**Remote-controlled soccer robot toy**

**Who and why**
- Children of six and over, playing indoors.
- They want a small robot figure to drive, pose and play ball with. It has red glowing eyes and plays tunes.

**Volume and cost**
- 200,000 a year.
- Works cost: US$7 at most, without handset and packaging.
- Our own toy plant assembles it: no adjusting, and no soldering once the housings are being closed.

**Must work with**
- Our ball: 25 mm across, 3 g. The robot guides and pushes it along the floor.
- Our 38 kHz infrared handset, from in front, above and behind.
- Our 5 V charging lead with a 3.5 x 1.35 mm round plug.

**Size and mass**
- At most 170 mm high, 130 mm wide and 90 mm deep, arms hanging.
- At most 250 g.

**Play**
- At least 0.2 m/s on a hard floor; turns on the spot both ways.
- Drives onto a play mat 1.5 mm thick.
- Stands on a 15 degree slope, facing any way.
- Arms take many poses and keep them while it drives, with a 4 g accessory in the hand.

**Power**
- Built-in 3.7 V rechargeable supply.
- 0.6 hours of play per charge; full again within 2.5 hours.
- Must not drive while charging.

**Abuse and safety**
- Withstands 110 N pressed down on the head for ten seconds.
- Household dust and hair must not stop it.
- Meets EN 71-1, ASTM F963 and EN IEC 62115. The supply, and the drive behind what runs on the floor, can be reached only with a tool.

# The design

The ball, the handset and the charging plug are fixed; the rest is mine within 170 x 130 x 90 mm and 250 g. I start with the loads. At 250 g the robot weighs 2.45 N. On 20 mm wheels with a friction of 0.8, the tyres can use at most 2.45 x 0.8 x 10 = 20 mN m together before they slip. The press on the head is 110 N, or 55 N into each foot.

**Two drives beside a ball**

Turning on the spot both ways needs two sides driven separately. One gearbox between the feet would be the simplest to build, but the ball has to go there. So each shoe gets its own drive, and the shoes stand 28 mm apart at their narrowest, which leaves the ball 1.5 mm a side. The pelvis ends 14 mm above the floor, so the ball stops against its front and can't roll through.

A brushed motor of the 130 size is cheap and strong enough. It is 20.1 mm across and 36 mm long from rear boss to shaft tip. Laid across the shoe it needs only spur gears, but each shoe grows from 29 to about 40 mm. Two of those and the channel make 108 mm, inside the limit but like skis under a body 56 mm wide. Stood upright, it still needs a right-angle mesh and raises its top from 33 to about 41 mm off the floor. I lay it lengthwise and turn the drive with a crown gear.

The train is 9 to 30 teeth, 11 to 28 and 10 to 29: 24.6 to 1. At 6,250 rpm loaded, the wheel turns at 254 rpm, or 0.27 m/s. Taking 70 % through the gears, each wheel gets 0.7 x 24.6 x 0.7 = 12 mN m. The pair gives 24, more than the tyres can use, so a blocked robot tends to spin its wheels before its motors labour. With one stage fewer (9.7 to 1) it would run at 0.68 m/s with less than half the torque.

The driver limits each motor to 0.75 A, which gives 38 mN m at the wheel. At the last gear's 7.25 mm pitch radius that is 5.2 N. On a face 2.1 mm wide it makes roughly 5.2 / (2.1 x 0.5 x 0.3) = 17 MPa, which moulded plastic bears: even moist nylon yields only at about 40, and steady driving brings a third of this load. Every mesh pairs acetal with nylon, which wear better together than either on itself. The gears are moulded in three-plate tools and gated near the middle, so that they fill evenly. On the spur wheels the gate's mark lies in a ring sunk 0.4 mm.

The gears run in a closed case, with a drum round the last one, against dust and hair. The wheel overhangs this case. Under the press it takes about 21/29 of 55 N, or 40 N, at 2.3 mm from the bearing's face: 40 x 2.3 / 0.785 = 117 MPa in the 2 mm steel axle, about a third of the 340 at which its C45 yields.

A small acetal roller carries each toe, 29 mm ahead of the axle. A swivelling castor would scrub less but needs more room and winds up hair. The fixed roller scrubs, and the mass ahead of the axle pulls at the tyres in a fast spin, so turns run at 40 % speed: 0.4 x 0.27 x 2 / 0.046 m is about 270 degrees a second. Rounded lugs at toe and heel catch a tip.

**Arms that stay where they are put**

Each arm swings and lifts at the shoulder, bends at the elbow and turns at the wrist. Eight small servos at even 80 cents would take US$6.40 of the US$7, so the child poses the arms by hand. A tight plastic fit is cheapest, but a scatter of 0.05 mm takes it from loose to stuck. I use a dry rubber ring of 1 mm cord in each joint, squeezed by 0.2 mm; the same scatter then changes the squeeze by only a quarter. The shoulder must hold about 13 g at 20 mm and 4 g at 50 mm, or 4.5 mN m. I estimate 22 mN m from the swing ring, 39 from the lift and 7 from the elbow.

**Shells split front and back**

At 200,000 a year the shells are injection moulded in ABS, mostly 1.6 mm thick, with about a degree of draft. Head, torso and pelvis split into front and back. A left and right split would cut through the face. This seam also crosses the neck, waist and both shoulder pegs, so their flanges are simply trapped as the halves close. Bosses nest 1 mm into their twins to line the halves up. The chest also has a long hook that passes under the neck and latches behind it. It bends 1 mm over 22 mm, a strain of 3 x 2 x 1 / (2 x 22²) = 0.6 %.

The press runs down through head, torso and pelvis into a hollow spigot at each hip. Ribs in the shoe's cover carry it on to the gear case and the strap round the motor, so the thin dome isn't left to carry it alone.

**Seeing, speaking and charging**

The visor is smoked polycarbonate, which hides the eye board but passes red light and infrared. One receiver looks forward through it; like the boards' chips, it isn't drawn. A second looks up through an opening under the crest, which is polycarbonate dyed black but clear to infrared. A 28 mm speaker sits behind thirteen holes in the back of the head.

A 500 mAh pouch cell lies on foam tape in a tray, with 0.6 mm left for swelling. A two-way slide switch gives the cell either to the robot or to the charger, which makes driving on charge impossible. A guide takes blows on its knob.

Five wires run down the neck. Each motor's pair runs through its hip, whose 8.5 x 5.5 mm bore passes the plug. No two sockets on a board take the same plug, so the motors can't be swapped.

**Putting it together**

Gear cases close first, then shoes, arms, head and pelvis. The back lies open side up and takes switch guide, board, arms, head and legs. The leads are plugged in plain view, and the cell's tray covers their slack. The chest comes last and carries no wire. For service, two screws come out and the hook is pressed free through a window behind the neck. There are 26 screws, in two lengths.

**Against the brief**

- Size: met, 150 high, about 115 wide and 80 deep.
- Mass: met by estimate, 206 g.
- Speed and turning: met by calculation, 0.27 m/s, both ways.
- Ball: met, 28 mm channel.
- Mat of 1.5 mm: to be tested. The toe lug, 0.8 mm off the floor, meets the edge before the roller and must slide up it.
- Slope: tipping met by estimate; whether gear friction keeps it from rolling is to be tested. With the centre of mass 55 mm up and the tyres 23 mm from the middle it tips sideways at atan(23/55), about 23 degrees. Lengthways it may lean back or forward onto its lugs, which hold it to about 30.
- Poses: to be tested, with aged rings too, as rubber loses squeeze. The swing ring's estimate is nearly five times its load. Even with the whole arm's 13 g and the accessory's 4 g at the hand, 29 mm from the elbow, that joint would need only 4.8 of its 7 mN m.
- Play time: to be tested; 0.5 Ah at about 0.7 A gives 0.7 hours.
- Charging: to be tested; I expect just under two hours.
- No driving on charge: met.
- Charging lead: met, the socket takes its plug.
- Dust and hair: to be tested; the gears are enclosed, but nothing is sealed.
- Eyes: met. Tunes, and handset from all sides: to be tested. No receiver faces back, so from behind the upward one has to catch the signal.
- Head press: to be tested. I estimate 29 MPa in the gear lid's strap and 31 in the case's motor cradle, over my 25 for ABS but under its yield of 42. So case and lid are moulded in polycarbonate, which yields at about 60 and so may bear 25 x 60 / 42 = 36 MPa. It costs more and cracks more easily round screws, so their holes have to be checked.
- Access only by tool: met for gears and cell, which are shut in by screws. The three standards: missed, as neck and arms are too weak for the pull in ASTM F963; all else in them is to be tested.
- Assembly: met; final connections are plugs and nothing is adjusted.
- Cost: not costed. Parts, moulding and assembly have to be priced against the US$7 before release. Hand-posed arms, common motors, one mould each for both ears and both hands, and trapped joints serve it.

Two weak spots can't stay. A 20 N push on a hand against a stop may bring the arm to 30 MPa, and a head forced sideways with the torso held may yield at the neck from about 28 N. ASTM F963 pulls with 67 N at what a child of this age can grip, so neck and arms must be thickened until that leaves no sharp edge or bare wire. Their sections have to be worked out, and may take room from the neck's wires.

To the buyer: the model that follows doesn't have this change yet. Its neck and arms are still too weak, and that holds up its release for tooling.

design.py (build123d, millimetres) builds the pieces and their assembly, and ends with product, the parts list, where each made piece names the folder of its shop programs. Its other words: bodies: what moves as one, the first standing still; joins: how the copies of a body hold; joints: a tree, each at 0 in the pose drawn; stops: copies that meet at the end of a range; couples: gears, screws, belts and cables; rolls: how it runs on the floor; cables: drawn only; order: each copy with the way it comes from, and how far; show: about six seconds of the product at work; along: threaded on before the wire is fixed; yearly: how many are made in a year; spec: the ratings, loads, sizes and flows of such a product; drives: what moves each axis; tools: tool points with their payload. Part 1 of 3:

FILE: design.py
"""Remote-controlled soccer robot toy. X forward, Y to its left, Z up.

Each half shell is built with its seam on its own XY plane, Y up and Z outward, the way its mould opens:
a skin, less a hollow that is the room inside with bosses and ribs left standing."""

import math
from functools import cache

from build123d import *


# ---------------------------------------------------------------- sizes

WALL, RIB, DRAFT, RIB_DRAFT = 1.6, 1.2, 1, 0.6
SLIP, PLAY, GRIP = 0.05, 0.1, 0.04  # a side, where the shells trap a piece and where one moves; interference of a plug
FAR = 45  # beyond any half shell

# Thread-forming screws, and the nested bosses that they close
SCREW_D, SCREW_HEAD, SCREW_HEAD_H, SHORT_SCREW, LONG_SCREW = 2, 3.8, 1.66, 6, 8
PILOT_D, CLEAR_D, BOSS_D, POCKET_D, TUBE_D = 1.7, 2.2, 4.2, 4.4, 6.6
NEST, SEAT, LEAD = 1, 2.4, 0.3  # a boss enters its twin; a screw's head above the seam; lead-in

# Head. Rows: height, half width, depth in front, depth behind, fullness
HEAD_ROWS = ((94.8, 12.5, 16.2, 11, 2), (95.6, 15.8, 21, 14, 2), (97.3, 19, 24.4, 17.3, 2), (102, 23.9, 28, 22.6, 2),
             (110, 27.5, 29.8, 27.8, 2), (119, 28.6, 30, 30, 2), (128, 27.5, 28.2, 28.5, 2), (135, 24.4, 24.7, 24.7, 2),
             (139.5, 20.6, 20.6, 20.6, 2), (141.3, 19, 18.4, 18.4, 2), (143.3, 18, 15.6, 15.6, 2.1), (145.2, 15.8, 12, 12, 2.2),
             (146.6, 12.2, 8.4, 8.4, 2.2), (147.6, 6, 4, 4, 2.1), (147.9, 1.5, 1, 1, 2))
HEAD_STATIONS = 36
HEAD_SCREW, HEAD_PILOT = (17.5, 136.5), 12
NECK_R, NECK_Z, NECK_H = 17, 94.2, 5.5
NECK_SPIGOT = dict(half=9.5, depth=7.5, lip=2.5, top=NECK_Z - SLIP, thick=1.8)
VISOR_Z, VISOR_HALF_W, VISOR_HALF_H, VISOR_PROUD, VISOR_FLANGE, VISOR_WALL = 116.2, 21.3, 14.3, 0.3, 2, 1.3
BEAD_W, BEAD_H = 2, 0.7
EAR_Z, EAR_R, EAR_OUT, EAR_DISH_R, EAR_DISH = 116.4, 11.7, 28.4, 7.8, 1.7
EAR_ROOT, EAR_LIP, EAR_FLANGE, EAR_RIBS, EAR_LEDGE = 22.2, 1.3, 1.3, 8.4, 1.5
CREST_PLAN = ((3.9, -22.7, 1), (9.2, -17.8, 4), (12.9, 0, 45), (9.2, 17.8, 4), (3.9, 22.7, 1))
CREST_BOSS_PLAN = ((4.5, -10.5, 1), (7, -7, 2), (7, 7, 2), (4, 13, 1), (2.2, 9, 1))
CREST_T, CREST_BOSS_H = 1.3, 0.8
CREST_HOOK = dict(half=3.2, out=11.9, barb=0.55, catch=140.8)
SKYLIGHT = (7.5, 9)  # half width and half length of the opening under the crest, which the top receiver looks through
RECEIVER_AT, RECEIVER_SIZE, RECEIVER_LENS, RECEIVER_PADS_Z, LEG = (3, 141.4), (6, 7, 3.2), 2.2, 136.5, 0.5
SPEAKER_Z, SPEAKER_D, SPEAKER_H, SPEAKER_RIM, SPEAKER_SEAT = 119.7, 28, 5, 2, 22.3
SOUND_D, SOUND_RINGS = 1.6, ((0, 1), (5.1, 4), (10.2, 8))  # radius, holes
EYE_Y, EYE_Z, EYE_BOARD_X, EYE_SCREW = 8.4, 121, 16, (7, 135.3)
EYE_BOARD, EYE_PADS, EYE_PADS_PITCH = ((12, 109, 1), (12, 132, 1), (9.5, 138.4, 1)), (2.54, 111.5), 2.54
BOARD_T = 1.2

# Torso. Rows: height, half width, depth, fullness
CHEST_ROWS = ((41, 25.6, 29.6, 2), (52, 26.4, 30.8, 2), (60, 27.1, 32, 2.1), (68, 28, 32.4, 2.25), (74, 28, 30.8, 2.3),
              (80, 27, 27.6, 2.25), (86, 25, 22.6, 2.2), (90, 23.2, 17.6, 2.2), (93, 21.2, 13, 2.2), (95, 19, 10, 2.2))
TOP_Z, TOP_FALL = 93.7, 7  # the shoulders' line, and its slope to front and back
BACK_DEPTHS, BACK_FULL = (18.6, 19, 19.4, 19.8, 20, 20, 19.7, 19, 17.6, 15.8), 2.4
WAIST_Z, BELT_Z, BELT_H, BELT_PROUD = 52.6, 54.2, 5.5, 1.2
APRON = ((4.2, 43), (17.5, WAIST_Z, 5))  # the chest's lower edge dips to the buckle
BUCKLE, BUCKLE_FACE, BUCKLE_TILT = ((4.1, 42.8, 0.8), (7.3, 49, 0.8), (4.7, 55, 0.8)), 33.9, 7
PLATE, PLATE_PROUD = ((4, 53), (9.5, 62, 30), (18, 71.5, 20), (34, 79), (34, 99)), 0.9
COLLAR, COLLAR_PROUD = ((0, 77.6), (8, 79.4), (14.5, 84.5), (19, 92.5), (18, 104), (0, 108)), 2.1
SCOOP = ((0, 88.6), (7, 89.2), (12.5, 90.9), (15.8, 93.5), (15, 100), (0, 103))  # between collar and neck
YOKE = (20, 7)  # half width and depth of the collar's ends, on chest and back alike
SWELL_PROUD, SWELL_DROP, SWELL_R, PAD_R, PAD_WALL = 1.5, 1.5, 15.4, 12.5, 2.4  # round each shoulder
PACK_ROWS = ((48, 40, 22.5, 2.2), (56, 40, 26.3, 2.2), (66, 40, 29, 2.2), (78, 40, 30.2, 2.2), (88, 40, 29.6, 2.2), (97, 40, 27, 2.2))
PACK_OUTLINE = ((16.6, 52.9, 3.6), (16.6, 91, 6))
PANEL_HALF, PANEL_Z, PANEL_END, PANEL_SINK = 6.2, 67.3, 20.5, 0.45  # it runs up over the pack's top
SWITCH_Z, SOCKET_Z, SOCKET_HOLE = 82, 72, 4.2
BELT_SCREW, TORSO_PILOT = (21.7, 60), 15
# The chest's hook passes under the neck and latches, with a square catch, in the roof of the pack. It is 22 long and bends by 1: 0.6% strain, 3 N
HOOK_HALF, HOOK_Z, HOOK_T, HOOK_BARB, HOOK_CATCH, HOOK_NOSE, HOOK_ROOT = 5, 86.8, 2, 1.2, 18.2, 2.7, 4
KEEPER_START, HOOK_RAIL_Z = 15, 87.8
HOOK_ROOM = 0.15  # between barb and keeper with the seam shut
WAIST_SPIGOT = dict(half=11, depth=9, lip=2.5, top=55.2, thick=2)
MAIN_BOARD_X, GUIDE_SCREW, MAIN_SCREW, MAIN_PILOT = 14.6, (11, SWITCH_Z), (0, 59.8), 11
MAIN_BOARD = ((16, 56.6, 1), (16, 84, 1), (14.4, 85.6, 1))
# JST series: pitch; the socket's length with one way, its width and height; height with the plug in
PH, XH = (2, 3.9, 4.5, 6, 8), (2.5, 4.9, 5.75, 7, 9.8)
# Each lead's socket: place on its board, series and ways. No two on one board take the same plug
LEADS = {"cell": ((9.9, 73.2), XH, 3), "right motor": ((11.6, 59.9), PH, 2), "left motor": ((-10.6, 59.9), PH, 3), "eyes": ((-9, 74), PH, 5),
         "speaker": ((-8.2, 111.5), PH, 2)}
POWER_WIRE, SIGNAL_WIRE = 1, 0.8
SWITCH_SIZE, SWITCH_LEVER, SWITCH_TRAVEL, SWITCH_PITCH = (12.7, 6.9, 8), (4, 3, 3), 4, 4.7
KNOB_W, KNOB_H, KNOB_OUT = 4.4, 3.2, 6.2
SLIDER_PLATE, SLIDER_T, SLIDER_CUP, CUP_FLOOR, LEVER_GAP = (7.2, 9.2), 1.2, 3, 0.6, 0.4
GUIDE_HALF, GUIDE_WALL, GUIDE_EAR, GUIDE_NEST = 13.8, 1.5, 1.8, 0.5
SOCKET_SIZE, SOCKET_PITCH = (6.4, 6.5, 13), 4  # takes a 3.5 x 1.35 barrel plug
CELL_SIZE, CELL_Z, CELL_SWELL, CELL_RIBS, TAPE_SIZE = (37, 25, 6), 71, 0.6, (4, 12), (29, 21, 1)
TRAY_X, TRAY_T, TRAY_RIM, TRAY_SKIRT, TRAY_SCREW, TRAY_PILOT = 8.2, 1.4, 4.5, 4, (21.5, 67.2), 9.5
TRAY_NOTCH, TRAY_FENCE = (14.8, 78), (17, 76)  # the corner that the cell's lead passes; outside and top of the walls beside the leads
CELL_X = TRAY_X + TAPE_SIZE[2] + CELL_SIZE[2]

# Pelvis. Rows: height, half width, depth in front, depth behind
PELVIS_ROWS = ((12.5, 22, 12, 11), (15, 23, 19, 17.2), (19, 24.5, 22.8, 20.6), (28, 26, 25.4, 22.4), (40, 27.2, 26.6, 22.4), (54, 27.7, 27, 20.6))
PELVIS_HALF, PELVIS_Z, BAND_Z, PELVIS_R, PELVIS_EDGE = 13.8, 14, 47.6, 7.5, 2.2
ARCH, ARCH_SINK = ((7.5, 15.5), (6.5, 28.6, 6.4)), 0.5
PIPING_W, PIPING_H = 3.1, 0.4  # the bead round each hip
PELVIS_SCREW, PELVIS_PILOT = (0, 17.7), 16
HIP_Z0, HIP_Z1, HIP_HALF, HIP_HOOK, HIP_HOOK_T, HIP_PAD_Z = 26, 35, 6, 1.5, 2.4, 20  # a motor's plug, 7.8 x 4.5 at most, passes its bore of 8.5 x 5.5
HIP_BEAM, HIP_BEAM_START = (33.6, 34.6), 5

# Shoes and their covers. Rows: height, heel, toe, depth outside, depth inside
FOOT_Y, SOLE_Z, FOOT_WEDGE = 27, 3.5, 0.1
SHOE_ROWS = ((2.8, -23.5, 34, 8, 6), (4.7, -29, 38.9, 12.4, 10), (7.5, -32, 41.4, 14.8, 12.2), (13, -33.2, 42.3, 15.6, 13),
             (20, -31.6, 41.3, 15.2, 13), (26, -29, 39.5, 14.2, 13), (33, -24.8, 37.2, 12.6, 12.7))
COVER_ROWS = ((12, -29.6, 39.4, 13.2, 10.9, 3.5), (20, -28.6, 38.9, 13, 10.9, 3.5), (26, -25, 37.3, 12.1, 10.9, 3.5),
              (31, -20, 35.6, 10.9, 10.5, 3.4), (36, -13.6, 32.3, 9, 9.2, 3.2), (40, -6.8, 27.4, 6.7, 7.1, 2.9),
              (43, 0.6, 21.8, 4.1, 4.5, 2.6), (44.7, 7.6, 15.8, 1.5, 1.7, 2.3), (45, 10.8, 12.8, 0.4, 0.45, 2))
SHOE_LIP = ((48, 30.6), (33, 30.6, 25), (20, 22.6, 20), (3, 15.4, 26), (-11.5, 20.5, 12), (-19, 26.4, 6), (-40, 26))
LIP_EDGE, SKIRT, SKIRT_END, COVER_WALL = 1.3, 3, -26.3, 1.4
LUGS, LUG_R, LUG_HALF = ((38.7, 5.8), (-31.4, 6.8)), 5, 2  # the heel stays clear while the roller mounts a mat of 2
LACES, LACE_HALF, LACE_R = ((23.2, 42, 62), (28.8, 38.7, 50), (33.3, 34.3, 38)), 3.7, 1.3  # place, and the way it stands out
TONGUE_HALF, TONGUE_H = 2.1, 0.35  # the strip under the laces
SHOE_SCREWS, SHOE_PILOT = ((36.8, 11.7), (-28.2, 11.6)), 6.5
COVER_SCREW, COVER_PEG, PEG_D = (11, 37.7), (21.6, 36.6), 2.4
SADDLE_T, SADDLE_PITCH, SADDLE_Z = 1.1, 3, 18

# Drive
MODULE, SHIFT, BACKLASH = 0.5, 0.25, 0.1
PINION_TEETH, CROWN_TEETH, CROWN_SPUR_TEETH, IDLER_TEETH, SMALL_TEETH, AXLE_TEETH = 9, 30, 11, 28, 10, 29
RATIO = CROWN_TEETH / PINION_TEETH * IDLER_TEETH / CROWN_SPUR_TEETH * AXLE_TEETH / SMALL_TEETH  # 24.6 to 1
WHEEL_R, RIM_R, TYRE_W, TYRE_STRETCH, WHEEL_IN, RIM_RIBS, RIM_RIB_H = 10, 8.3, 3.8, 0.025, 2.1, 16, 0.35
GUARD_R, FENDER_ARC, FENDER_H = 9, (40, 80), 8.6
AXLE, CROWN_AT = (-8, WHEEL_R), (-8.7, 23)
ROLLER_R, ROLLER_HALF = 5.5, 2.4
ROLLER_AT = (21, ROLLER_R)
PIN_D, RUN_D, HUB_D, PIN_IN = 2, 2.2, 4.2, 0.4
PIN_L, IDLER_PIN_L, AXLE_L = 10, 12, 17
KNURL_D, KNURL_ROOT, PRESS_D, PRESS_HUB = 2.08, 1.88, 1.98, 5.7  # a pressed bore lies midway between the knurl's crests and roots
MOTOR_D, MOTOR_FLATS, MOTOR_L, MOTOR_CAP, MOTOR_BOSS, MOTOR_BOSS_H, MOTOR_SHAFT = 20.1, 15.1, 25, 5, 6.1, 1.6, 9
MOTOR_REAR_BOSS, MOTOR_REAR_H, MOTOR_TAB, MOTOR_TAB_AT = 10, 2.3, 3, 6.6  # the 130 can, FA-130 pattern
MOTOR_X, PINION_L, PINION_HUB, PINION_GAP = CROWN_AT[0] + 13, 5, 2.3, 0.3
MOTOR_RPM, MOTOR_RATED, MOTOR_PEAK, GEAR_YIELD = 6250, 0.0007, 0.0022, 0.7  # 3.5 mN m an ampere over 0.1 A: at 0.3 A, and at the driver's limit of 0.75 A
CROWN_LAYER, IDLER_LAYER, AXLE_LAYER = (1.95, 4.1), (4.4, 6), (6.3, 8.4)  # outward from the shoe's seam
WEB, WEB_SINK, CROWN_PAD = (3.5, 6), 0.4, (5.5, 1.6)  # a spur wheel's sunk web; inner radius and width of the pad behind the crown
CASE_WALL, GEAR_GAP, LID_T, HOOP = 1.1, 0.3, 1.8, 2.5
CASE_SCREWS, CASE_BOSS_H, CASE_EAR_T = ((-1.5, 34.6), (9, 8.8)), 5.4, 2

# Arms. Each joint turns on a post with play, and keeps its pose by a dry rubber ring that is squeezed a fifth
SWING_RING, LIFT_RING, SMALL_RING, CORD, SQUEEZE, GLAND_L = 9, 12, 5, 1, 0.2, 1.3
GLAND = CORD - SQUEEZE
SWING_D, LIFT_D, ELBOW_D, STEM_D = (ring + SQUEEZE for ring in (SWING_RING, LIFT_RING, SMALL_RING, SMALL_RING))
SHOULDER_AT, SHOULDER_TILT = (35, 83.8), 23
SHOULDER_R, SHOULDER_HALF, SHOULDER_BASE, SHOULDER_BEVEL, SHOULDER_SCREW = 12, 10.7, 10.8, (4, 3.6), (-2.3, 1.5)
SWING_FLANGE, SWING_FLANGE_T = 13, 2.2
SLOT_HALF, SLOT_END, DISC_R = 3, 80, 10.7
LIFT_RANGE, ELBOW_RANGE = (13, 73), (20, 90)  # the lift begins with the arm at the robot's side; swing and wrist turn all round
UPPER_ARM, LINK_HALF, LINK_TOP, LINK_FRONT, LINK_REAR, LINK_END_R = 21.5, 3.3, 13.1, 5.6, 8.2, 4.7
KNUCKLE_AT, KNUCKLE_R, KNUCKLE_HALF = (3.6, -10.3), 2.6, 1.6  # the rib between disc and neck
LINK_RIB, LINK_CORE_R = 2, 0.5  # the two ribs from the neck to the elbow's eye, and the corners of the pockets beside them
# Rows: height from the elbow, half width, depth outside, depth inside
FOREARM_ROWS = ((-27, 9, 11.4, 7), (-21, 9.7, 11.3, 8.4), (-16, 10.3, 11, 9.2), (-11, 10.3, 10.4, 9.4), (-5, 9.3, 9.1, 9.1), (1, 8.2, 7.6, 8.2), (7, 7, 6, 6.8))
OUTER_BEVEL, INNER_BEVEL = 0.44, 0.35  # the part of each half's width and depth that is bevelled
FOREARM_TOP = ((12, -3), (0, 5.8, 5), (-12, 0))
WRIST_Y, WRIST_WALL, FOREARM_SCREW = -19.5, 2.4, (0, -9.6)
GUARD, GUARD_SINK, GUARD_UNDER = ((4.8, -25.6, 6), (7.4, -19)), 0.55, 6.8
GUARD_ARCH = ((9, -30), (9, -19.2, 1), (6.7, -17.6, 3), (5.4, -11.6, 5.6))
HAND_R, HAND_BORE, HAND_HALF, HAND_GAP, CUFF_D, CUFF_T = 7.7, 6, 7.1, 4, 10, 1.6
STEM_HEAD, STEM_HEAD_T, STEM_CORE = 8.4, 1.6, 2
HAND_Y = WRIST_Y - CUFF_T - HAND_R

RIGHT_POSE, LEFT_POSE = (-48, 15, 68, 0), (21, 27, 68, 5)


# ---------------------------------------------------------------- modelling aids

UP, DOWN = (Align.CENTER, Align.CENTER, Align.MIN), (Align.CENTER, Align.CENTER, Align.MAX)


def eased(rows, count):
    """Rows at even steps on curves that pass through the given ones without overshooting them."""
    steps = [math.hypot(b[0] - a[0], max(abs(v - u) for u, v in zip(a[1:4], b[1:4]))) for a, b in zip(rows, rows[1:])]
    rates = [[(v - u) / h for u, v in zip(a, b)] for a, b, h in zip(rows, rows[1:], steps)]
    slopes = [rates[0]]
    for a, b, g, h in zip(rates, rates[1:], steps, steps[1:]):
        slopes.append([3 * (g + h) * p * q / ((2 * h + g) * q + (h + 2 * g) * p) if p * q > 0 else 0 for p, q in zip(a, b)])
    slopes.append(rates[-1])
    out = []
    for i in range(count):
        s, k = i * sum(steps) / (count - 1), 0
        while k < len(steps) - 1 and s > steps[k]:
            s, k = s - steps[k], k + 1
        t, h = s / steps[k], steps[k]
        out.append([(1 + 2 * t) * (1 - t) ** 2 * a + t * (1 - t) ** 2 * h * p + t * t * (3 - 2 * t) * b + t * t * (t - 1) * h * q
                    for a, b, p, q in zip(rows[k], rows[k + 1], slopes[k], slopes[k + 1])])
    return out


def walled(rows, wall, count, dome):
    """The rows of the surface that lies wall inside these (outside, if negative). dome: they close at the top."""
    fine, out = eased(rows, 1500), []
    pick, reach = (min, -1) if wall > 0 else (max, 1)
    low, high = rows[0][0], rows[-1][0]
    for y, *_, n in eased(rows, count):
        y = low + (y - low) * (1 - dome * wall / (high - low))
        near = [(r, reach * math.sqrt(max(wall**2 - (r[0] - y) ** 2, 0))) for r in fine if abs(r[0] - y) <= abs(wall) + 1e-6]
        x0, x1, depth = (pick(way * r[i] + d for r, d in near) * way for i, way in ((1, -1), (2, 1), (3, 1)))
        out.append((y, x0, x1, depth, n))
    return out


def station(y, x0, x1, depth, n, wedge, draft):
    """The section at height y: x0 to x1 wide on the seam, which it leaves with draft.
    n: 2 an ellipse, 4 nearly square. wedge: how much shallower it is toward x1."""
    half = (x1 - x0) / 2
    sunk = (math.tan(math.radians(draft)) * depth / half) ** (1 / (n - 1))
    half, high = half / (1 - sunk**n) ** (1 / n), depth / (1 - sunk)
    points = []
    for k in range(32):
        s, c = math.sin(k * math.pi / 16), -math.cos(k * math.pi / 16)
        r = (abs(s) ** n + abs(c) ** n) ** (-1 / n)
        points.append(Vector((x0 + x1) / 2 + half * r * s, y, high * (r * c - sunk) * (1 - wedge * r * s)))
    return Wire([Edge.make_spline(points, periodic=True, parameters=list(range(33)))])


@cache
def hull(rows, wall=0, dome=False, count=20, wedge=0, whole=False):
    """The half body lofted upward through rows of (y, x0, x1, depth, n), or the body that lies wall inside it."""
    stations = walled(rows, wall, count, dome) if wall else eased(rows, count)
    body = Solid.make_loft([station(*r, wedge, 0 if whole else 1.3 * DRAFT) for r in stations])
    return body if whole else (body & Solid.make_box(400, 400, 100, Plane((-200, -200, 0)))).solid()


def centred(rows):
    """Rows of (y, half width, depth, n) for a body that is the same to left and right."""
    return tuple((y, -half, half, depth, n) for y, half, depth, n in rows)


def both(points):
    """An outline from its right half, given from the bottom up."""
    return [*points, *((-p[0], *p[1:]) for p in reversed(points) if p[0])]


def outline(points, inset=0, z=0, smooth=False):
    """The anticlockwise outline through points (x, y) or (x, y, corner radius), moved inward. smooth: one spline."""
    corners, spots = [Vector(p[0], p[1], z) for p in points], []
    for k, p in enumerate(corners):
        a, b = (p - corners[k - 1]).normalized(), (corners[(k + 1) % len(corners)] - p).normalized()
        at, turn = p + Vector(0, 0, 1).cross(a + b) * (inset / (1 + a.dot(b))), math.atan2(a.cross(b).Z, a.dot(b))
        r = max(points[k][2] - math.copysign(1, turn) * inset, 0.2) if len(points[k]) > 2 else 0
        run = r * math.tan(abs(turn) / 2)
        spots.append((at - a * run, at + b * run, a, r))
    if smooth:
        runs = [math.sqrt((q - p).length) for p, q in zip(corners, corners[1:] + corners[:1])]
        return Wire([Edge.make_spline([s[0] for s in spots], periodic=True, parameters=[sum(runs[:k]) for k in range(len(runs) + 1)])])
    edges = []
    for (start, end, way, r), after in zip(spots, spots[1:] + spots[:1]):
        edges += ([Edge.make_tangent_arc(start, way, end)] if r else []) + [Edge.make_line(end, after[0])]
    return Wire(edges)


def prism(points, z0, z1, draft=None, inset=0, smooth=False):
    """The outline, true at z0, drawn to z1 and narrowing by the draft (widening, if that is negative)."""
    lean = abs(z1 - z0) * math.tan(math.radians(DRAFT if draft is None else draft))
    return Solid.make_loft([outline(points, inset, z0, smooth), outline(points, inset + lean, z1, smooth)], ruled=True)


def oblong(x0, x1, y0, y1, r=0):
    return [(x, y, r) if r else (x, y) for x, y in ((x0, y0), (x1, y0), (x1, y1), (x0, y1))]


def oval(y, half_w, half_h):
    return [(half_w * math.cos(k * math.pi / 6), y + half_h * math.sin(k * math.pi / 6)) for k in range(12)]


def polar(r, angle, at=(0, 0)):
    return at[0] + r * math.cos(math.radians(angle)), at[1] + r * math.sin(math.radians(angle))


def twins(*places):
    """Places and their twins on the other side of the middle."""
    return [(side * x, y) for x, y in places for side in (1, -1)]


def rod(at, d, z0, z1, draft=0):
    """A round post or hole, d across at z0, narrowing toward z1 by the draft."""
    plane = Plane((*at, z0), z_dir=(0, 0, z1 - z0))
    lean = abs(z1 - z0) * math.tan(math.radians(draft))
    return Solid.make_cone(d / 2, d / 2 - lean, abs(z1 - z0), plane) if draft else Solid.make_cylinder(d / 2, abs(z1 - z0), plane)


def turned(profile, at=(0, 0), angle=0):
    """The half of a round form that lies above the seam. profile: (along, radius); its axis leaves at, angle from X."""
    face = Face(Wire.make_polygon([(profile[0][0], 0), *profile, (profile[-1][0], 0)]))
    return Pos(*at) * Rot(Z=angle) * Solid.revolve(face, 180, Axis.X)


def spun(profile, at=(0, 0)):
    """A round form standing at a place, from its profile of (radius, z)."""
    return Pos(*at) * Solid.revolve(Face(Wire.make_polygon([(r, 0, z) for r, z in profile])), 360, Axis.Z)


def slab(side, half):
    """A form that is the same from -half to half across, from its side view of (y, z)."""
    return Solid.extrude(Face(Wire.make_polygon([(-half, y, z) for y, z in side])), (2 * half, 0, 0))


def pair(shape):
    """A feature and its twin on the other side of the middle."""
    return [shape, shape.mirror(Plane.YZ)]


def rim(solid, body, sides):
    """The edges of solid that lie on both body and sides, off the seam."""
    skins = [Shell([f for f in s.faces() if f.geom_type != GeomType.PLANE or s is sides]) for s in (body, sides)]
    return [e for e in solid.edges() if (e @ 0.5).Z > 0.05 and all(s.distance_to(e @ 0.5) < 0.01 for s in skins)]


def panel(body, sides, edge):
    """A raised panel: what the prism sides cuts from body, with its edge rounded."""
    cut = (body & sides).solid()
    return cut.fillet(edge, rim(cut, body, sides)) if edge else cut


def flipped(part):
    """The piece for the other side of the seam."""
    with BuildPart() as twin:
        add(part)
        mirror(about=Plane.XY, mode=Mode.REPLACE)
    return twin.part


# One half carries a boss whose tip nests in the other half's tube; the screw's head lies in the tube's pocket.

def boss(at, z=0):
    return rod(at, BOSS_D, z, FAR, -RIB_DRAFT)


def pilot(at, depth, z=0):
    return rod(at, PILOT_D, z, z + depth, 0.8)


def boss_tip(at):
    r, hole = BOSS_D / 2, PILOT_D / 2
    return spun([(hole + LEAD, -NEST), (r - LEAD / 2, -NEST), (r, LEAD - NEST), (r, 0), (hole, 0), (hole, LEAD - NEST)], at)


def tube(at):
    return rod(at, TUBE_D, 0, FAR, -RIB_DRAFT)


def nest(at):
    r, hole = BOSS_D / 2 + SLIP, CLEAR_D / 2
    return spun([(0, 0), (r + LEAD / 2, 0), (r, LEAD), (r, NEST), (hole, NEST), (hole, SEAT), (0, SEAT)], at)


def pocket(at):
    return rod(at, POCKET_D, SEAT, FAR, -RIB_DRAFT)


def seat(at, d, mouth, floor):
    """A hole for a pin, with a lead-in at its mouth."""
    r, way = d / 2, math.copysign(1, floor - mouth)
    return spun([(0, mouth - way * SLIP), (r + LEAD + SLIP, mouth - way * SLIP), (r, mouth + way * LEAD), (r, floor), (0, floor)], at)


# ---------------------------------------------------------------- head

HEAD_FRONT = centred((z, half, front, n) for z, half, front, _, n in HEAD_ROWS)
HEAD_REAR = centred((z, half, rear, n) for z, half, _, rear, n in HEAD_ROWS)
VISOR = oval(VISOR_Z, VISOR_HALF_W, VISOR_HALF_H)
VISOR_FOOT = 10  # the window's sizes hold this far in front of the seam


def skull(rows, wall=0, whole=False):
    return hull(rows, wall, True, HEAD_STATIONS, whole=whole)


def window(inset=0, draft=-DRAFT):
    return prism(VISOR, VISOR_FOOT, FAR, draft, inset, smooth=True)


def neck_ring(r, z0, z1):
    """Half a drum round the neck, whose flat ends have draft."""
    return turned([(z0 - 1, r), (z1 + 1, r)], angle=90) & prism(oblong(-FAR, FAR, z0, z1), 0, FAR, RIB_DRAFT)


def head_skin(rows):
    half, depth, lip, top, thick = NECK_SPIGOT.values()
    under = top - thick - SLIP
    with BuildPart() as skin:
        add(skull(rows))
        add(neck_ring(NECK_R, NECK_Z, NECK_Z + NECK_H))
        add(prism(both([(half + lip, under - WALL), (half + lip, under), (half, under), (half, NECK_Z + 1)]), 0, depth, RIB_DRAFT))
    return skin.part


def head_hollow(rows):
    half, depth, *_ = NECK_SPIGOT.values()
    hook, out, _, catch = CREST_HOOK.values()
    floor, hole, groove = NECK_Z + WALL, EAR_R + SLIP, EAR_R + EAR_LIP + 2 * SLIP
    back, face, tie = EAR_ROOT - EAR_LEDGE, EAR_ROOT - 0.2, EAR_Z + groove + 0.2
    ledges = [oblong(back, face, tie - 5.4, tie + RIB), oblong(back + 0.2, FAR, tie, tie + RIB - 0.1), oblong(back, face, NECK_Z + 5, EAR_Z - EAR_RIBS)]
    with BuildPart() as hollow:
        add(skull(rows, WALL))
        add(prism(oblong(-FAR, FAR, floor + 0.6, 160), 0, FAR), mode=Mode.INTERSECT)
        add(neck_ring(NECK_R - WALL, floor, NECK_Z + NECK_H + 1))
        add(prism(oblong(WALL - half, half - WALL, NECK_Z - 8, floor + 2), 0, depth - WALL, RIB_DRAFT))  # the wires' way
        for ledge in ledges:  # above and below, an ear's flange bears on a ledge that is tied to the shell along its length
            add(pair(prism(ledge, 0, FAR, -RIB_DRAFT)), mode=Mode.SUBTRACT)
        add(pair(turned([(EAR_ROOT - SLIP, 1), (EAR_ROOT, groove), (EAR_ROOT + EAR_FLANGE + SLIP, groove),
                         (EAR_ROOT + EAR_FLANGE + 2 * SLIP, hole), (EAR_OUT + 2, hole)], (0, EAR_Z))))
        # ribs and a notch for the crest's hooks
        add(pair(prism(oblong(out + 0.1, out + 0.1 + RIB, catch, catch + 9), 0, FAR, -RIB_DRAFT)), mode=Mode.SUBTRACT)
        add(prism(oblong(-out - 0.15, out + 0.15, catch - 1, catch + 10), 0, hook + 0.15, RIB_DRAFT))
        add(prism(oblong(-SKYLIGHT[0], SKYLIGHT[0], catch - 0.5, catch + 9), 0, SKYLIGHT[1]))
    return hollow.part


@cache
def head_front_skin():
    with BuildPart() as skin:
        add(head_skin(HEAD_FRONT))
        add(panel(skull(HEAD_FRONT, -BEAD_H), prism(VISOR, 0, FAR, DRAFT, -BEAD_W - 0.6, smooth=True), 0.8 * BEAD_H))
        add(window(), mode=Mode.SUBTRACT)
    return skin.part


@cache
def head_front_hollow():
    with BuildPart() as hollow:
        add(head_hollow(HEAD_FRONT))
        add([boss(at) for at in twins(HEAD_SCREW)] + [boss(at, EYE_BOARD_X) for at in twins(EYE_SCREW)], mode=Mode.SUBTRACT)
        add([pilot(at, HEAD_PILOT) for at in twins(HEAD_SCREW)] + [pilot(at, SHORT_SCREW - 0.3, EYE_BOARD_X) for at in twins(EYE_SCREW)])
    return hollow.part


def head_front_pins():
    return [boss_tip(at) for at in twins(HEAD_SCREW)]


def make_head_front():
    with BuildPart() as head:
        add(head_front_skin())
        add(head_front_hollow(), mode=Mode.SUBTRACT)
        add(head_front_pins())
    return head.part


@cache
def head_rear_skin():
    radius = max(row[3] for row in HEAD_ROWS)
    with BuildPart() as skin:
        add(head_skin(HEAD_REAR))
        add([pocket(at) for at in twins(HEAD_SCREW)], mode=Mode.SUBTRACT)
        for r, count in SOUND_RINGS:
            z, hole = math.sqrt(radius**2 - r**2), SOUND_D / 2
            funnel = [(0, z - 4), (hole, z - 4), (hole, z - 1.1), (hole + 0.7, z + 1.2), (0, z + 1.2)]
            add([spun(funnel, polar(r, 360 * k / count, (0, SPEAKER_Z))) for k in range(count)], mode=Mode.SUBTRACT)
    return skin.part


@cache
def head_rear_hollow():
    r, z = SPEAKER_D / 2 + 0.1, SPEAKER_SEAT
    with BuildPart() as hollow:
        add(head_hollow(HEAD_REAR))
        add(spun([(r - SPEAKER_RIM, z), (r, z), (r, z - 1.2), (r + LEAD, z - 1.5), (r + RIB, z - 1.5), (r + RIB + 0.2, z + 9), (r - SPEAKER_RIM - 0.2, z + 9)],
                 (0, SPEAKER_Z)), mode=Mode.SUBTRACT)  # the speaker's seat
        add([tube(at) for at in twins(HEAD_SCREW)], mode=Mode.SUBTRACT)
        add([nest(at) for at in twins(HEAD_SCREW)])
    return hollow.part


def make_head_rear():
    with BuildPart() as head:
        add(head_rear_skin())
        add(head_rear_hollow(), mode=Mode.SUBTRACT)
    return head.part


@cache
def visor_skin():
    with BuildPart() as skin:
        add(panel(skull(HEAD_FRONT, -VISOR_PROUD), window(SLIP, RIB_DRAFT), 0.3))
        flange = oval(VISOR_Z, VISOR_HALF_W + VISOR_FLANGE / 3, VISOR_HALF_H + VISOR_FLANGE)
        add(skull(HEAD_FRONT, WALL + SLIP) & prism(flange, VISOR_FOOT, FAR, smooth=True))
    return skin.part


@cache
def visor_hollow():
    with BuildPart() as hollow:
        add(skull(HEAD_FRONT, WALL + SLIP + VISOR_WALL))
        add(skull(HEAD_FRONT, WALL - VISOR_PROUD) & window(VISOR_WALL, DRAFT))
    return hollow.part


def make_visor():
    with BuildPart() as visor:
        add(visor_skin())
        add(visor_hollow(), mode=Mode.SUBTRACT)
    return visor.part


def crown_of_head(wall):
    """The top of the head with Z up, the way the crest's mould opens."""
    return Rot(X=90) * skull(HEAD_FRONT, wall, whole=True)


def crest_hooks(top):
    """Two arms that snap under the head's ribs."""
    hook, out, barb, catch = CREST_HOOK.values()
    side = [(out - RIB + 0.1, catch - 1.8), (out - 0.1, catch - 1.8), (out + barb, catch - 0.5), (out + barb, catch - PLAY),
            (out, catch - PLAY), (out - 0.1, top), (out - RIB - 0.1, top)]
    arm = Solid.extrude(Face(Wire.make_polygon([(x, -hook, z) for x, z in side])), (0, 2 * hook, 0))
    return pair(arm & prism(oblong(0, 20, 0.1 - hook, hook - 0.1), catch - 2, top, -RIB_DRAFT))


@cache
def crest_skin():
    foot = CREST_HOOK["catch"] - 7
    with BuildPart() as skin:
        add(panel(crown_of_head(-CREST_T), prism(both(CREST_PLAN), foot, foot + 20), 0.7))
        add(panel(crown_of_head(-CREST_T - CREST_BOSS_H), prism(both(CREST_BOSS_PLAN), foot + 5, foot + 20), 0.5))
        add(crest_hooks(foot + 13.4))
    return skin.part


@cache
def crest_hollow():
    with BuildPart() as hollow:
        add(crown_of_head(-SLIP))
        add(crest_hooks(CREST_HOOK["catch"] + 8), mode=Mode.SUBTRACT)
    return hollow.part


def make_crest():
    with BuildPart() as crest:
        add(crest_skin())
        add(crest_hollow(), mode=Mode.SUBTRACT)
    return crest.part


def make_ear():
    high, rim_r, dish = EAR_OUT - EAR_ROOT, EAR_DISH_R + 1.3, EAR_OUT - EAR_ROOT - 0.5
    with BuildPart() as ear:
        with BuildSketch(Plane.XZ):
            with BuildLine():
                Polyline((EAR_R - WALL, 0), (EAR_R + EAR_LIP, 0), (EAR_R + EAR_LIP, EAR_FLANGE), (EAR_R, EAR_FLANGE), (EAR_R - 0.1, high - 1.9))
                RadiusArc((EAR_R - 0.1, high - 1.9), (rim_r + 0.3, high - 0.3), -2.2)
                Line((rim_r + 0.3, high - 0.3), (rim_r, dish))
                RadiusArc((rim_r, dish), (EAR_DISH_R, dish), -0.7)
                RadiusArc((EAR_DISH_R, dish), (0, dish - EAR_DISH), (EAR_DISH_R**2 + EAR_DISH**2) / (2 * EAR_DISH))
                Line((0, dish - EAR_DISH), (0, dish - EAR_DISH - WALL))
                RadiusArc((0, dish - EAR_DISH - WALL), (EAR_DISH_R, dish - WALL), -(EAR_DISH_R**2 + EAR_DISH**2) / (2 * EAR_DISH))
                Polyline((EAR_DISH_R, dish - WALL), (EAR_R - WALL - 0.7, dish - WALL), (EAR_R - WALL - 0.1, dish - WALL - 0.7), (EAR_R - WALL, 0))
            make_face()
        revolve(axis=Axis.Z)
    return ear.part


# ---------------------------------------------------------------- torso and pelvis

CHEST = centred(CHEST_ROWS)
BACK = centred((z, half, depth, BACK_FULL) for (z, half, *_), depth in zip(CHEST_ROWS, BACK_DEPTHS))
PACK = centred(PACK_ROWS)
PAD = polar(-SHOULDER_BASE - SLIP, SHOULDER_TILT, SHOULDER_AT)  # where the swing axis leaves the torso
PAD_OUTSIDE = (0, 1), (-0.4, PAD_R), (-1.3, PAD_R + 4), (-4, PAD_R + 12)  # along that axis, radius
PAD_INSIDE = (0.2 - PAD_WALL, 1), (-0.05 - PAD_WALL, SWING_FLANGE / 2 + 1), (-0.3 - PAD_WALL, PAD_R - 1), (-4.3, PAD_R + 4), (-5.8, PAD_R + 12)
NECK_TOP = NECK_SPIGOT["top"]


def below_top(edge, inset=0):
    """The torso's extent: from its lower edge up to the shoulders' line."""
    return prism(both([*edge, (FAR, 110)]), 0, FAR, RIB_DRAFT) & prism(oblong(-60, 60, 0, TOP_Z - inset), 0, FAR, TOP_FALL)


def neck(wall=0):
    return neck_ring(NECK_R - wall, TOP_Z - 6, NECK_TOP - (NECK_SPIGOT["thick"] if wall else 0))


def beyond_pad(profile):
    """All that lies outside a shoulder's pad and the bevel round it."""
    return pair(turned([*profile, (20, profile[-1][1])], PAD, SHOULDER_TILT))


def swellings(rows, wall=0):
    """The swelling round each shoulder, or the room inside it."""
    sides = turned([(-12, SWELL_R + 2.2 - wall), (8, SWELL_R - 4.5 - wall)], polar(SWELL_DROP, SHOULDER_TILT - 90, PAD), SHOULDER_TILT)
    return pair(panel(hull(rows, wall - SWELL_PROUD), sides, 0))


def belt(rows, hem, wall=0):
    """The belt, which follows the torso's lower edge a little above it, or the groove behind it."""
    low, high = ([(x, z + up - WAIST_Z, *r) for x, z, *r in hem] for up in (BELT_Z, BELT_Z + BELT_H))
    band = [*low, *reversed(high)]
    sides = prism([*band, *((-x, *p) for x, *p in reversed(band))] if len(hem) > 1 else both(band), 0, FAR, RIB_DRAFT, 0.75 * wall)
    return panel(hull(rows, wall - BELT_PROUD), sides, 0 if wall else 0.6 * BELT_PROUD)


def yoke():
    """The collar's ends, which lie on the shoulders' line beside the neck."""
    half, depth = YOKE
    with BuildPart() as ends:
        add(prism(both([(half, TOP_Z - 3.5), (half - 1.3, NECK_TOP - PLAY, 1)]), 0, depth, 4))
        fillet(ends.faces().sort_by(Axis.Z)[-1].edges(), 0.6)
    return ends.part


def torso_hollow(rows, reliefs):
    """reliefs: the room behind what is raised outside, which keeps the wall even"""
    half, depth, lip, top, thick = NECK_SPIGOT.values()
    waist, reach, _, floor, floor_t = WAIST_SPIGOT.values()
    bore, gland = SWING_D / 2 + PLAY, SWING_D / 2 + GLAND  # for the shoulder's peg and its ring
    mouth = slab(both([(gland + LEAD + SLIP, 0), (gland - LEAD, 1.5)]), GLAND_L)  # it leads the ring in at the seam
    with BuildPart() as hollow:
        add(hull(rows, WALL))
        for relief in reliefs:
            add(relief)
        add(beyond_pad(PAD_INSIDE), mode=Mode.SUBTRACT)
        add(below_top([(FAR, 0)], WALL), mode=Mode.INTERSECT)
        add(neck(WALL))
        add(prism(oblong(-FAR, FAR, floor - floor_t, floor), 0, FAR, -RIB_DRAFT), mode=Mode.SUBTRACT)  # the floor
        add(prism(oblong(-half - 2 * SLIP, half + 2 * SLIP, top - 4, top + 3), 0, depth + SLIP, RIB_DRAFT))
        add(prism(oblong(-waist - 2 * SLIP, waist + 2 * SLIP, floor - 4, floor + 2), 0, reach + SLIP, RIB_DRAFT))
        add(pair(turned([(-PAD_WALL - 1, bore), (-GLAND_L - SLIP, bore), (-GLAND_L, gland), (1, gland)], PAD, SHOULDER_TILT)))
        add(pair(Pos(*polar(SLIP, SHOULDER_TILT, PAD)) * Rot(Z=SHOULDER_TILT) * mouth))
    return hollow.part


HOOK_TOP, HOOK_TIP = HOOK_Z + HOOK_T, HOOK_CATCH + HOOK_NOSE
KEEPER_Z = HOOK_TOP + 2 * PLAY
CHEST_HEM, BACK_HEM = [*APRON, (FAR, WAIST_Z)], [(FAR, WAIST_Z)]


@cache
def chest_hook():
    """The free part of the chest's hook."""
    barb, catch = HOOK_TOP + HOOK_BARB, -HOOK_CATCH - HOOK_ROOM
    side = [(HOOK_Z + LEAD, -HOOK_TIP), (HOOK_TOP - LEAD, -HOOK_TIP), (barb, catch - 0.7), (barb, catch), (HOOK_TOP, catch),
            (HOOK_TOP, HOOK_ROOT - 2), (barb, HOOK_ROOT), (HOOK_Z, HOOK_ROOT)]
    return (slab(side, HOOK_HALF + 1) & prism(oblong(-HOOK_HALF, HOOK_HALF, 0, 110), HOOK_ROOT, -HOOK_TIP - 1, RIB_DRAFT)).solid()


def hook_bracket():
    """A plate that stands from the chest's wall to the hook's root, braced to the roof by two ribs."""
    ribs = pair(prism(oblong(HOOK_HALF - 1.5, HOOK_HALF - 0.5, HOOK_TOP - 0.5, NECK_TOP), NECK_SPIGOT["depth"] + 1, FAR, -RIB_DRAFT))
    return [prism(oblong(-HOOK_HALF, HOOK_HALF, HOOK_Z, HOOK_TOP + HOOK_BARB), HOOK_ROOT, FAR, -RIB_DRAFT), *ribs]


def over_hook():
    """The side core that comes down through the neck to form the barb."""
    top, low = NECK_TOP + 20, HOOK_Z + 0.8
    return slab([(low, -HOOK_TIP - 0.5), (top, -HOOK_TIP - 1), (top, HOOK_ROOT + 0.6), (HOOK_TOP + 1.5, HOOK_ROOT), (low, HOOK_ROOT)], HOOK_HALF + 1)


def keeper_window():
    """The window in the pack's roof, which a side core forms. The barb fills it, and is pressed down there to open the torso"""
    top, low, far = NECK_TOP + 20, KEEPER_Z - 0.5, HOOK_TIP + LEAD
    return slab([(low, HOOK_CATCH), (KEEPER_Z + 3, HOOK_CATCH), (top, HOOK_CATCH - 0.4), (top, far + 0.5), (low, far)], HOOK_HALF + 0.2)


def chest_plate(wall=0):
    return panel(hull(CHEST, wall - PLATE_PROUD), prism(both(PLATE), 0, FAR, 3, wall - 1.3), 0 if wall else 0.85 * PLATE_PROUD)


def collar(wall=0):
    """The collar, which is scooped out before the neck, or the room inside it."""
    band = panel(hull(CHEST, wall - COLLAR_PROUD), prism(both(COLLAR), 0, FAR, 3, wall - 1.3, smooth=True), 0 if wall else 1)
    return band - prism(both(SCOOP), 0, FAR, -3, -2 if wall else 1, smooth=True)


@cache
def chest_skin():
    face = Pos(0, BUCKLE[1][1], BUCKLE_FACE) * Rot(X=BUCKLE_TILT) * Solid.make_box(40, 40, 10, Plane((-20, -20, 0)))
    with BuildPart() as buckle:
        add(prism(both(BUCKLE), BUCKLE_FACE - 9, BUCKLE_FACE + 3, 3, -0.4))
        add(face, mode=Mode.SUBTRACT)
        chamfer(max(buckle.faces(), key=lambda f: f.center().Z).edges(), 0.45)
    with BuildPart() as skin:
        add(hull(CHEST))
        add(chest_plate())
        add(collar())
        add(swellings(CHEST))
        add(belt(CHEST, CHEST_HEM))
        add(beyond_pad(PAD_OUTSIDE), mode=Mode.SUBTRACT)
        add(below_top(CHEST_HEM), mode=Mode.INTERSECT)
        add([neck(), yoke()])
        add(buckle.part)
    return skin.part


@cache
def chest_hollow():
    reach = CELL_SIZE[1] / 2 - 2
    with BuildPart() as hollow:
        add(torso_hollow(CHEST, [chest_plate(WALL), collar(WALL), swellings(CHEST, WALL), belt(CHEST, CHEST_HEM, WALL)]))
        add(prism(both([*BUCKLE[:2], (BUCKLE[2][0] + 0.4, WAIST_Z + 0.3, 0.8)]), BUCKLE_FACE - 12, BUCKLE_FACE - 2.6, DRAFT, WALL))
        add([chest_hook(), *hook_bracket()], mode=Mode.SUBTRACT)
        for y in CELL_RIBS:  # they shut the cell in its tray, and leave it room to swell
            add(pair(prism(oblong(y - 0.5, y + 0.5, CELL_Z - reach, CELL_Z + reach), CELL_X + CELL_SWELL, FAR, -RIB_DRAFT)), mode=Mode.SUBTRACT)
        add([boss(at) for at in twins(BELT_SCREW)], mode=Mode.SUBTRACT)
        add([pilot(at, TORSO_PILOT) for at in twins(BELT_SCREW)])
    return hollow.part


def chest_pins():
    return [chest_hook(), *(boss_tip(at) for at in twins(BELT_SCREW))]


def make_chest():
    with BuildPart() as chest:
        add(chest_skin())
        add(chest_hollow(), mode=Mode.SUBTRACT)
        add(chest_pins())
    return chest.part


def pack(wall=0):
    sides = prism(both(PACK_OUTLINE), 0, FAR, DRAFT, wall)
    return panel(hull(PACK, wall), sides, 2.8 - wall)

@cache
def back_skin():
    slot = (KNOB_W + SWITCH_TRAVEL) / 2 + 0.5, KNOB_H / 2 + 0.7
    with BuildPart() as skin:
        add(hull(BACK))
        add(swellings(BACK))
        add(belt(BACK, BACK_HEM))
        add(beyond_pad(PAD_OUTSIDE), mode=Mode.SUBTRACT)
        add(below_top(BACK_HEM), mode=Mode.INTERSECT)
        add([neck(), yoke()])
        add(pack())
        add(prism(oblong(-PANEL_HALF, PANEL_HALF, PANEL_Z, NECK_TOP, 1.5), PANEL_END, 33, -2) - pack(PANEL_SINK), mode=Mode.SUBTRACT)
        add(prism(oblong(-slot[0], slot[0], SWITCH_Z - slot[1], SWITCH_Z + slot[1], 1.5), 26, 33, -DRAFT), mode=Mode.SUBTRACT)
        add(rod((0, SOCKET_Z), SOCKET_HOLE, 26, 33, -DRAFT), mode=Mode.SUBTRACT)
        add([pocket(at) for at in twins(BELT_SCREW)], mode=Mode.SUBTRACT)
    return skin.part


@cache
def back_hollow():
    floor, rail, guide = WAIST_SPIGOT["top"], HOOK_HALF + LEAD, MAIN_BOARD_X + GUIDE_EAR - GUIDE_NEST
    with BuildPart() as hollow:
        add(torso_hollow(BACK, [swellings(BACK, WALL), belt(BACK, BACK_HEM, WALL)]))
        add(pack(WALL) & prism(oblong(-FAR, FAR, floor + 0.3, NECK_TOP), 0, FAR))
        # the keeper of the chest's hook, between two rails that guide it
        add(prism(both([(rail, KEEPER_Z), (rail, HOOK_RAIL_Z), (rail + RIB, HOOK_RAIL_Z), (rail + RIB, NECK_TOP)]), KEEPER_START, FAR, -RIB_DRAFT), mode=Mode.SUBTRACT)
        add(keeper_window())
        add([tube(at) for at in twins(BELT_SCREW)], mode=Mode.SUBTRACT)
        add([boss(MAIN_SCREW, MAIN_BOARD_X), *(boss(at, guide) for at in twins(GUIDE_SCREW)), *(boss(at) for at in twins(TRAY_SCREW))], mode=Mode.SUBTRACT)
        add([nest(at) for at in twins(BELT_SCREW)] + [pilot(at, TRAY_PILOT) for at in twins(TRAY_SCREW)])
        add([pilot(MAIN_SCREW, MAIN_PILOT, MAIN_BOARD_X), *(pilot(at, MAIN_PILOT, guide) for at in twins(GUIDE_SCREW))])
    return hollow.part


def back_pins():
    return [boss_tip(at) for at in twins(TRAY_SCREW)]


def make_back():
    with BuildPart() as back:
        add(back_skin())
        add(back_hollow(), mode=Mode.SUBTRACT)
        add(back_pins())
    return back.part


# The slider's plate runs between the pack and the deck of its guide, so a blow on the knob goes to the guide's screws and not to the switch
SLIDER_Z = SWITCH_SIZE[2] + SWITCH_LEVER[2] + LEVER_GAP + CUP_FLOOR  # above the board
GUIDE_ROOM = SWITCH_SIZE[0] / 2 + LEAD, SWITCH_SIZE[1] / 2 + LEAD


@cache
def slider_guide_skin():
    (long, high), ear = (size + GUIDE_WALL for size in GUIDE_ROOM), TUBE_D / 2 + 1
    with BuildPart() as skin:
        add(prism(oblong(-long, long, -high, high, 1), 0, SLIDER_Z - PLAY, RIB_DRAFT))
        add(prism(oblong(-GUIDE_HALF, GUIDE_HALF, -ear, ear, ear - 1), 0, GUIDE_EAR))
        add([seat(at, BOSS_D + 2 * SLIP, GUIDE_EAR, GUIDE_EAR - GUIDE_NEST) for at in twins((GUIDE_SCREW[0], 0))], mode=Mode.SUBTRACT)
    return skin.part


@cache
def slider_guide_hollow():
    (long, high), (wide, lever, _), cup, notch = GUIDE_ROOM, SWITCH_LEVER, RIB + PLAY + LEAD, HOOK_HALF + LEAD
    along, across = (wide + SWITCH_TRAVEL) / 2 + cup, lever / 2 + cup
    with BuildPart() as hollow:
        add(prism(oblong(-long, long, -high, high), 0, SLIDER_Z - PLAY - WALL, RIB_DRAFT))
        add(prism(oblong(-along, along, -across, across, 0.8), SLIDER_Z - WALL - 1, SLIDER_Z + 1))
        add(prism(oblong(-notch, notch, -high - 3, high + 3), 0, HOOK_TIP + 0.8 - MAIN_BOARD_X))  # room for the chest's hook, whichever way up it lies
        add([rod(at, CLEAR_D, 0, GUIDE_EAR - GUIDE_NEST) for at in twins((GUIDE_SCREW[0], 0))])
    return hollow.part


def make_slider_guide():
    with BuildPart() as guide:
        add(slider_guide_skin())
        add(slider_guide_hollow(), mode=Mode.SUBTRACT)
    return guide.part


def tray_pockets():
    """The pockets of the tray's screws, which open toward the chest."""
    return [rod(at, POCKET_D, TRAY_X - SEAT, 0, -RIB_DRAFT) for at in twins(TRAY_SCREW)]


def make_cell_tray():
    """A flat bed for the cell, with Z to the rear. It is screwed to the back, over the plugs and the slack of their leads"""
    (long, high, _), (notch, shoulder), (fence, fence_top), (leg, leg_z) = CELL_SIZE, TRAY_NOTCH, TRAY_FENCE, TRAY_SCREW
    end, low, top, ear = long / 2 + LEAD, CELL_Z - high / 2 - 0.2, CELL_Z + high / 2 + 0.2, TUBE_D / 2 + 0.3
    with BuildPart() as tray:
        add(prism(both([(fence + 0.2, low - RIB), (fence + 0.2, leg_z - ear), (leg + ear, leg_z - ear, ear - 0.1), (leg + ear, leg_z + ear, ear - 0.1),
                        (end + RIB, leg_z + ear), (end + RIB, shoulder), (notch, shoulder), (notch, top + RIB)]), 0, TRAY_T))
        add([prism(oblong(-notch, notch, y, y + RIB), 0, -TRAY_RIM) for y in (low - RIB, top)])
        add(pair(prism(oblong(end, end + RIB, leg_z + ear, shoulder), 0, -TRAY_RIM)))
        # two walls reach past the seam, and keep the leads off it and off the screws' bosses
        add(pair(prism(oblong(fence - RIB - 0.1, fence, low - 0.5, fence_top), TRAY_T, TRAY_X + TRAY_SKIRT, RIB_DRAFT)))
        add([rod(at, TUBE_D, TRAY_X, TRAY_T, -RIB_DRAFT) for at in twins(TRAY_SCREW)])
        add(tray_pockets() + [nest(at).mirror(Plane.XY.offset(TRAY_X / 2)) for at in twins(TRAY_SCREW)], mode=Mode.SUBTRACT)
    return tray.part


def make_switch_slider():
    wide, high, _ = SWITCH_LEVER
    with BuildPart() as slider:
        with BuildSketch():
            RectangleRounded(*SLIDER_PLATE, 1)
        extrude(amount=SLIDER_T)
        with BuildSketch(Plane.XY.offset(SLIDER_T)):
            RectangleRounded(KNOB_W, KNOB_H, 0.5)
        extrude(amount=KNOB_OUT, taper=DRAFT)
        fillet(slider.edges().group_by(Axis.Z)[-1], 0.3)
        with BuildSketch():  # a cup over the switch's lever
            RectangleRounded(wide + 2 * (RIB + PLAY), high + 2 * (RIB + PLAY), 1)
        extrude(amount=-SLIDER_CUP)
        with Locations((0, 0, -CUP_FLOOR)):
            Box(wide + 2 * PLAY, high + 2 * PLAY, SLIDER_CUP, align=DOWN, mode=Mode.SUBTRACT)
        chamfer(slider.faces().sort_by(Axis.Z)[0].inner_wires()[0].edges(), LEAD)
    return slider.part


PELVIS_FRONT = centred((z, half, front, 2.05) for z, half, front, _ in PELVIS_ROWS)
PELVIS_REAR = centred((z, half, rear, 2.5) for z, half, _, rear in PELVIS_ROWS)
PELVIS_TOP = WAIST_Z - 2 * SLIP


def pelvis_sides(top, inset=0, draft=RIB_DRAFT):
    """The pelvis seen from the front: a stem between the shoes, under a band."""
    return prism(both([(PELVIS_HALF, PELVIS_Z, PELVIS_R), (PELVIS_HALF, BAND_Z, PELVIS_R), (FAR, BAND_Z), (FAR, top)]), 0, FAR, draft, inset)


def pelvis_skin(rows):
    half, depth, lip, top, thick = WAIST_SPIGOT.values()
    ledge, under, over = half + 1.5, top - thick - SLIP, top + PLAY  # the torso's floor lies between a ledge and a lip
    with BuildPart() as skin:
        add(panel(hull(rows, -PIPING_H), pelvis_sides(WAIST_Z + 10), PELVIS_EDGE))
        add(pelvis_sides(WAIST_Z + 10, PIPING_W + PIPING_H, -RIB_DRAFT) - hull(rows), mode=Mode.SUBTRACT)
        add(prism(oblong(-FAR, FAR, 0, PELVIS_TOP), 0, FAR), mode=Mode.INTERSECT)
        add(prism(both(ARCH), 12, FAR, -2) - hull(rows, ARCH_SINK), mode=Mode.SUBTRACT)
        add(prism(both([(ledge, PELVIS_TOP - 1), (ledge, under), (half, under), (half, over), (half + lip, over), (half + lip, over + WALL)]), 0, depth, RIB_DRAFT))
    return skin.part


def pelvis_hollow(rows):
    half, depth, lip, *_ = WAIST_SPIGOT.values()
    head, heel = (half + 0.5, PELVIS_TOP - WALL / 2), polar(PELVIS_R + WALL / 2, 135, (PELVIS_HALF + PELVIS_R, BAND_Z - PELVIS_R))
    across = bearing(head, heel) + 90
    strut = [polar(-0.55, across, head), polar(-0.55, across, heel), polar(0.55, across, heel), polar(0.55, across, head)]
    with BuildPart() as hollow:
        add(hull(rows, WALL))
        add(pelvis_sides(WAIST_Z + 10, WALL), mode=Mode.INTERSECT)
        add(prism(oblong(-half - lip, half + lip, PELVIS_TOP - WALL, 70), 0, FAR, -RIB_DRAFT), mode=Mode.SUBTRACT)
        add(pair(prism(strut, 0, FAR, -RIB_DRAFT)), mode=Mode.SUBTRACT)  # they brace the waist's spigot to the sides
        for z in (HIP_Z0 - HIP_HOOK - 1, HIP_Z1 + HIP_HOOK + 1):  # ties from side to side, under and over the hips
            add(prism(oblong(-PELVIS_HALF, PELVIS_HALF, z - 0.45, z + 0.45), 0, FAR, -RIB_DRAFT), mode=Mode.SUBTRACT)
        add(prism(oblong(WALL - half, half - WALL, BAND_Z, 62), 0, depth - WALL, RIB_DRAFT))  # the wires' way
        add(prism(oblong(WALL - half + 1, half - WALL - 1, HIP_Z1 - 1, BAND_Z - 2), 0, 3.5, DRAFT))
        add(prism(oblong(-PELVIS_HALF - 1, PELVIS_HALF + 1, HIP_Z0 - 0.15, HIP_Z1 + 0.15), 0, HIP_HALF + SLIP, RIB_DRAFT))
    return hollow.part


@cache
def pelvis_front_skin():
    return pelvis_skin(PELVIS_FRONT)


@cache
def pelvis_front_hollow():
    with BuildPart() as hollow:
        add(pelvis_hollow(PELVIS_FRONT))
        add(boss(PELVIS_SCREW), mode=Mode.SUBTRACT)
        add(pilot(PELVIS_SCREW, PELVIS_PILOT))
    return hollow.part


def pelvis_front_pins():
    return [boss_tip(PELVIS_SCREW)]


def make_pelvis_front():
    with BuildPart() as pelvis:
        add(pelvis_front_skin())
        add(pelvis_front_hollow(), mode=Mode.SUBTRACT)
        add(pelvis_front_pins())
    return pelvis.part


@cache
def pelvis_rear_skin():
    with BuildPart() as skin:
        add(pelvis_skin(PELVIS_REAR))
        add(pocket(PELVIS_SCREW), mode=Mode.SUBTRACT)
    return skin.part


@cache
def pelvis_rear_hollow():
    with BuildPart() as hollow:
        add(pelvis_hollow(PELVIS_REAR))
        add(tube(PELVIS_SCREW), mode=Mode.SUBTRACT)
        add(nest(PELVIS_SCREW))
    return hollow.part


def make_pelvis_rear():
    with BuildPart() as pelvis:
        add(pelvis_rear_skin())
        add(pelvis_rear_hollow(), mode=Mode.SUBTRACT)
    return pelvis.part


# ---------------------------------------------------------------- shoes and their covers

SHOE_OUTER = tuple((z, heel, toe, outer, 4) for z, heel, toe, outer, _ in SHOE_ROWS)
SHOE_INNER = tuple((z, heel, toe, inner, 4) for z, heel, toe, _, inner in SHOE_ROWS)
COVER_OUTER = tuple((z, heel, toe, outer, n) for z, heel, toe, outer, _, n in COVER_ROWS)
COVER_INNER = tuple((z, heel, toe, inner, n) for z, heel, toe, _, inner, n in COVER_ROWS)


def shoe_sides(sole, inset=0):
    """A shoe seen from the side: a flat sole under a wavy lip."""
    return prism([(SHOE_LIP[-1][0], sole), (SHOE_LIP[0][0], sole), *SHOE_LIP], 0, 20, DRAFT, inset)


def shoe_skin(rows, wedge):
    with BuildPart() as lug:
        Cylinder(LUG_R, LUG_HALF, align=(Align.CENTER, Align.CENTER, Align.MIN))
        fillet(lug.edges().sort_by(Axis.Z)[-1], 0.9 * LUG_HALF)
    with BuildPart() as skin:
        add(panel(hull(rows, wedge=wedge), shoe_sides(-5), LIP_EDGE))
        add(prism(oblong(-60, 60, SOLE_Z, 60), 0, 20), mode=Mode.INTERSECT)
        with Locations(*LUGS):
            add(lug.part)
    return skin.part


def shoe_hollow(rows, cover, wedge, well, reach):
    """well, reach: how far from the seam and from the axle the sole is open for the wheel or the gear's guard."""
    x, z = ROLLER_AT
    with BuildPart() as hollow:
        add(hull(rows, WALL, wedge=wedge))
        add(shoe_sides(SOLE_Z, WALL), mode=Mode.INTERSECT)
        add(hull(cover, -2 * SLIP, True, wedge=wedge))
        add(prism(oblong(AXLE[0] - reach, AXLE[0] + reach, 0, SOLE_Z + 4), 0, well))
        add(prism(oblong(x - ROLLER_R - 0.6, x + ROLLER_R + 0.6, 0, SOLE_Z + 4), 0, ROLLER_HALF + 0.4))
        add(rod(ROLLER_AT, BOSS_D, ROLLER_HALF + 0.2, 20, -RIB_DRAFT), mode=Mode.SUBTRACT)
        add(seat(ROLLER_AT, PIN_D + SLIP, ROLLER_HALF + 0.2, PIN_L / 2 + PLAY))
    return hollow.part


@cache
def outer_shoe_skin():
    return shoe_skin(SHOE_OUTER, FOOT_WEDGE)


@cache
def outer_shoe_hollow():
    with BuildPart() as hollow:
        add(shoe_hollow(SHOE_OUTER, COVER_OUTER, FOOT_WEDGE, CASE_OUT + 0.3, GUARD_R - 0.9))
        add([boss(at) for at in SHOE_SCREWS], mode=Mode.SUBTRACT)
        add([pilot(at, SHOE_PILOT) for at in SHOE_SCREWS])
    return hollow.part


def outer_shoe_pins():
    return [boss_tip(at) for at in SHOE_SCREWS]


@cache
def make_right_outer_shoe():
    with BuildPart() as shoe:
        add(outer_shoe_skin())
        add(outer_shoe_hollow(), mode=Mode.SUBTRACT)
        add(outer_shoe_pins())
    return shoe.part


@cache
def inner_shoe_skin():
    with BuildPart() as skin:
        add(shoe_skin(SHOE_INNER, 0))
        add([pocket(at) for at in SHOE_SCREWS], mode=Mode.SUBTRACT)
    return skin.part
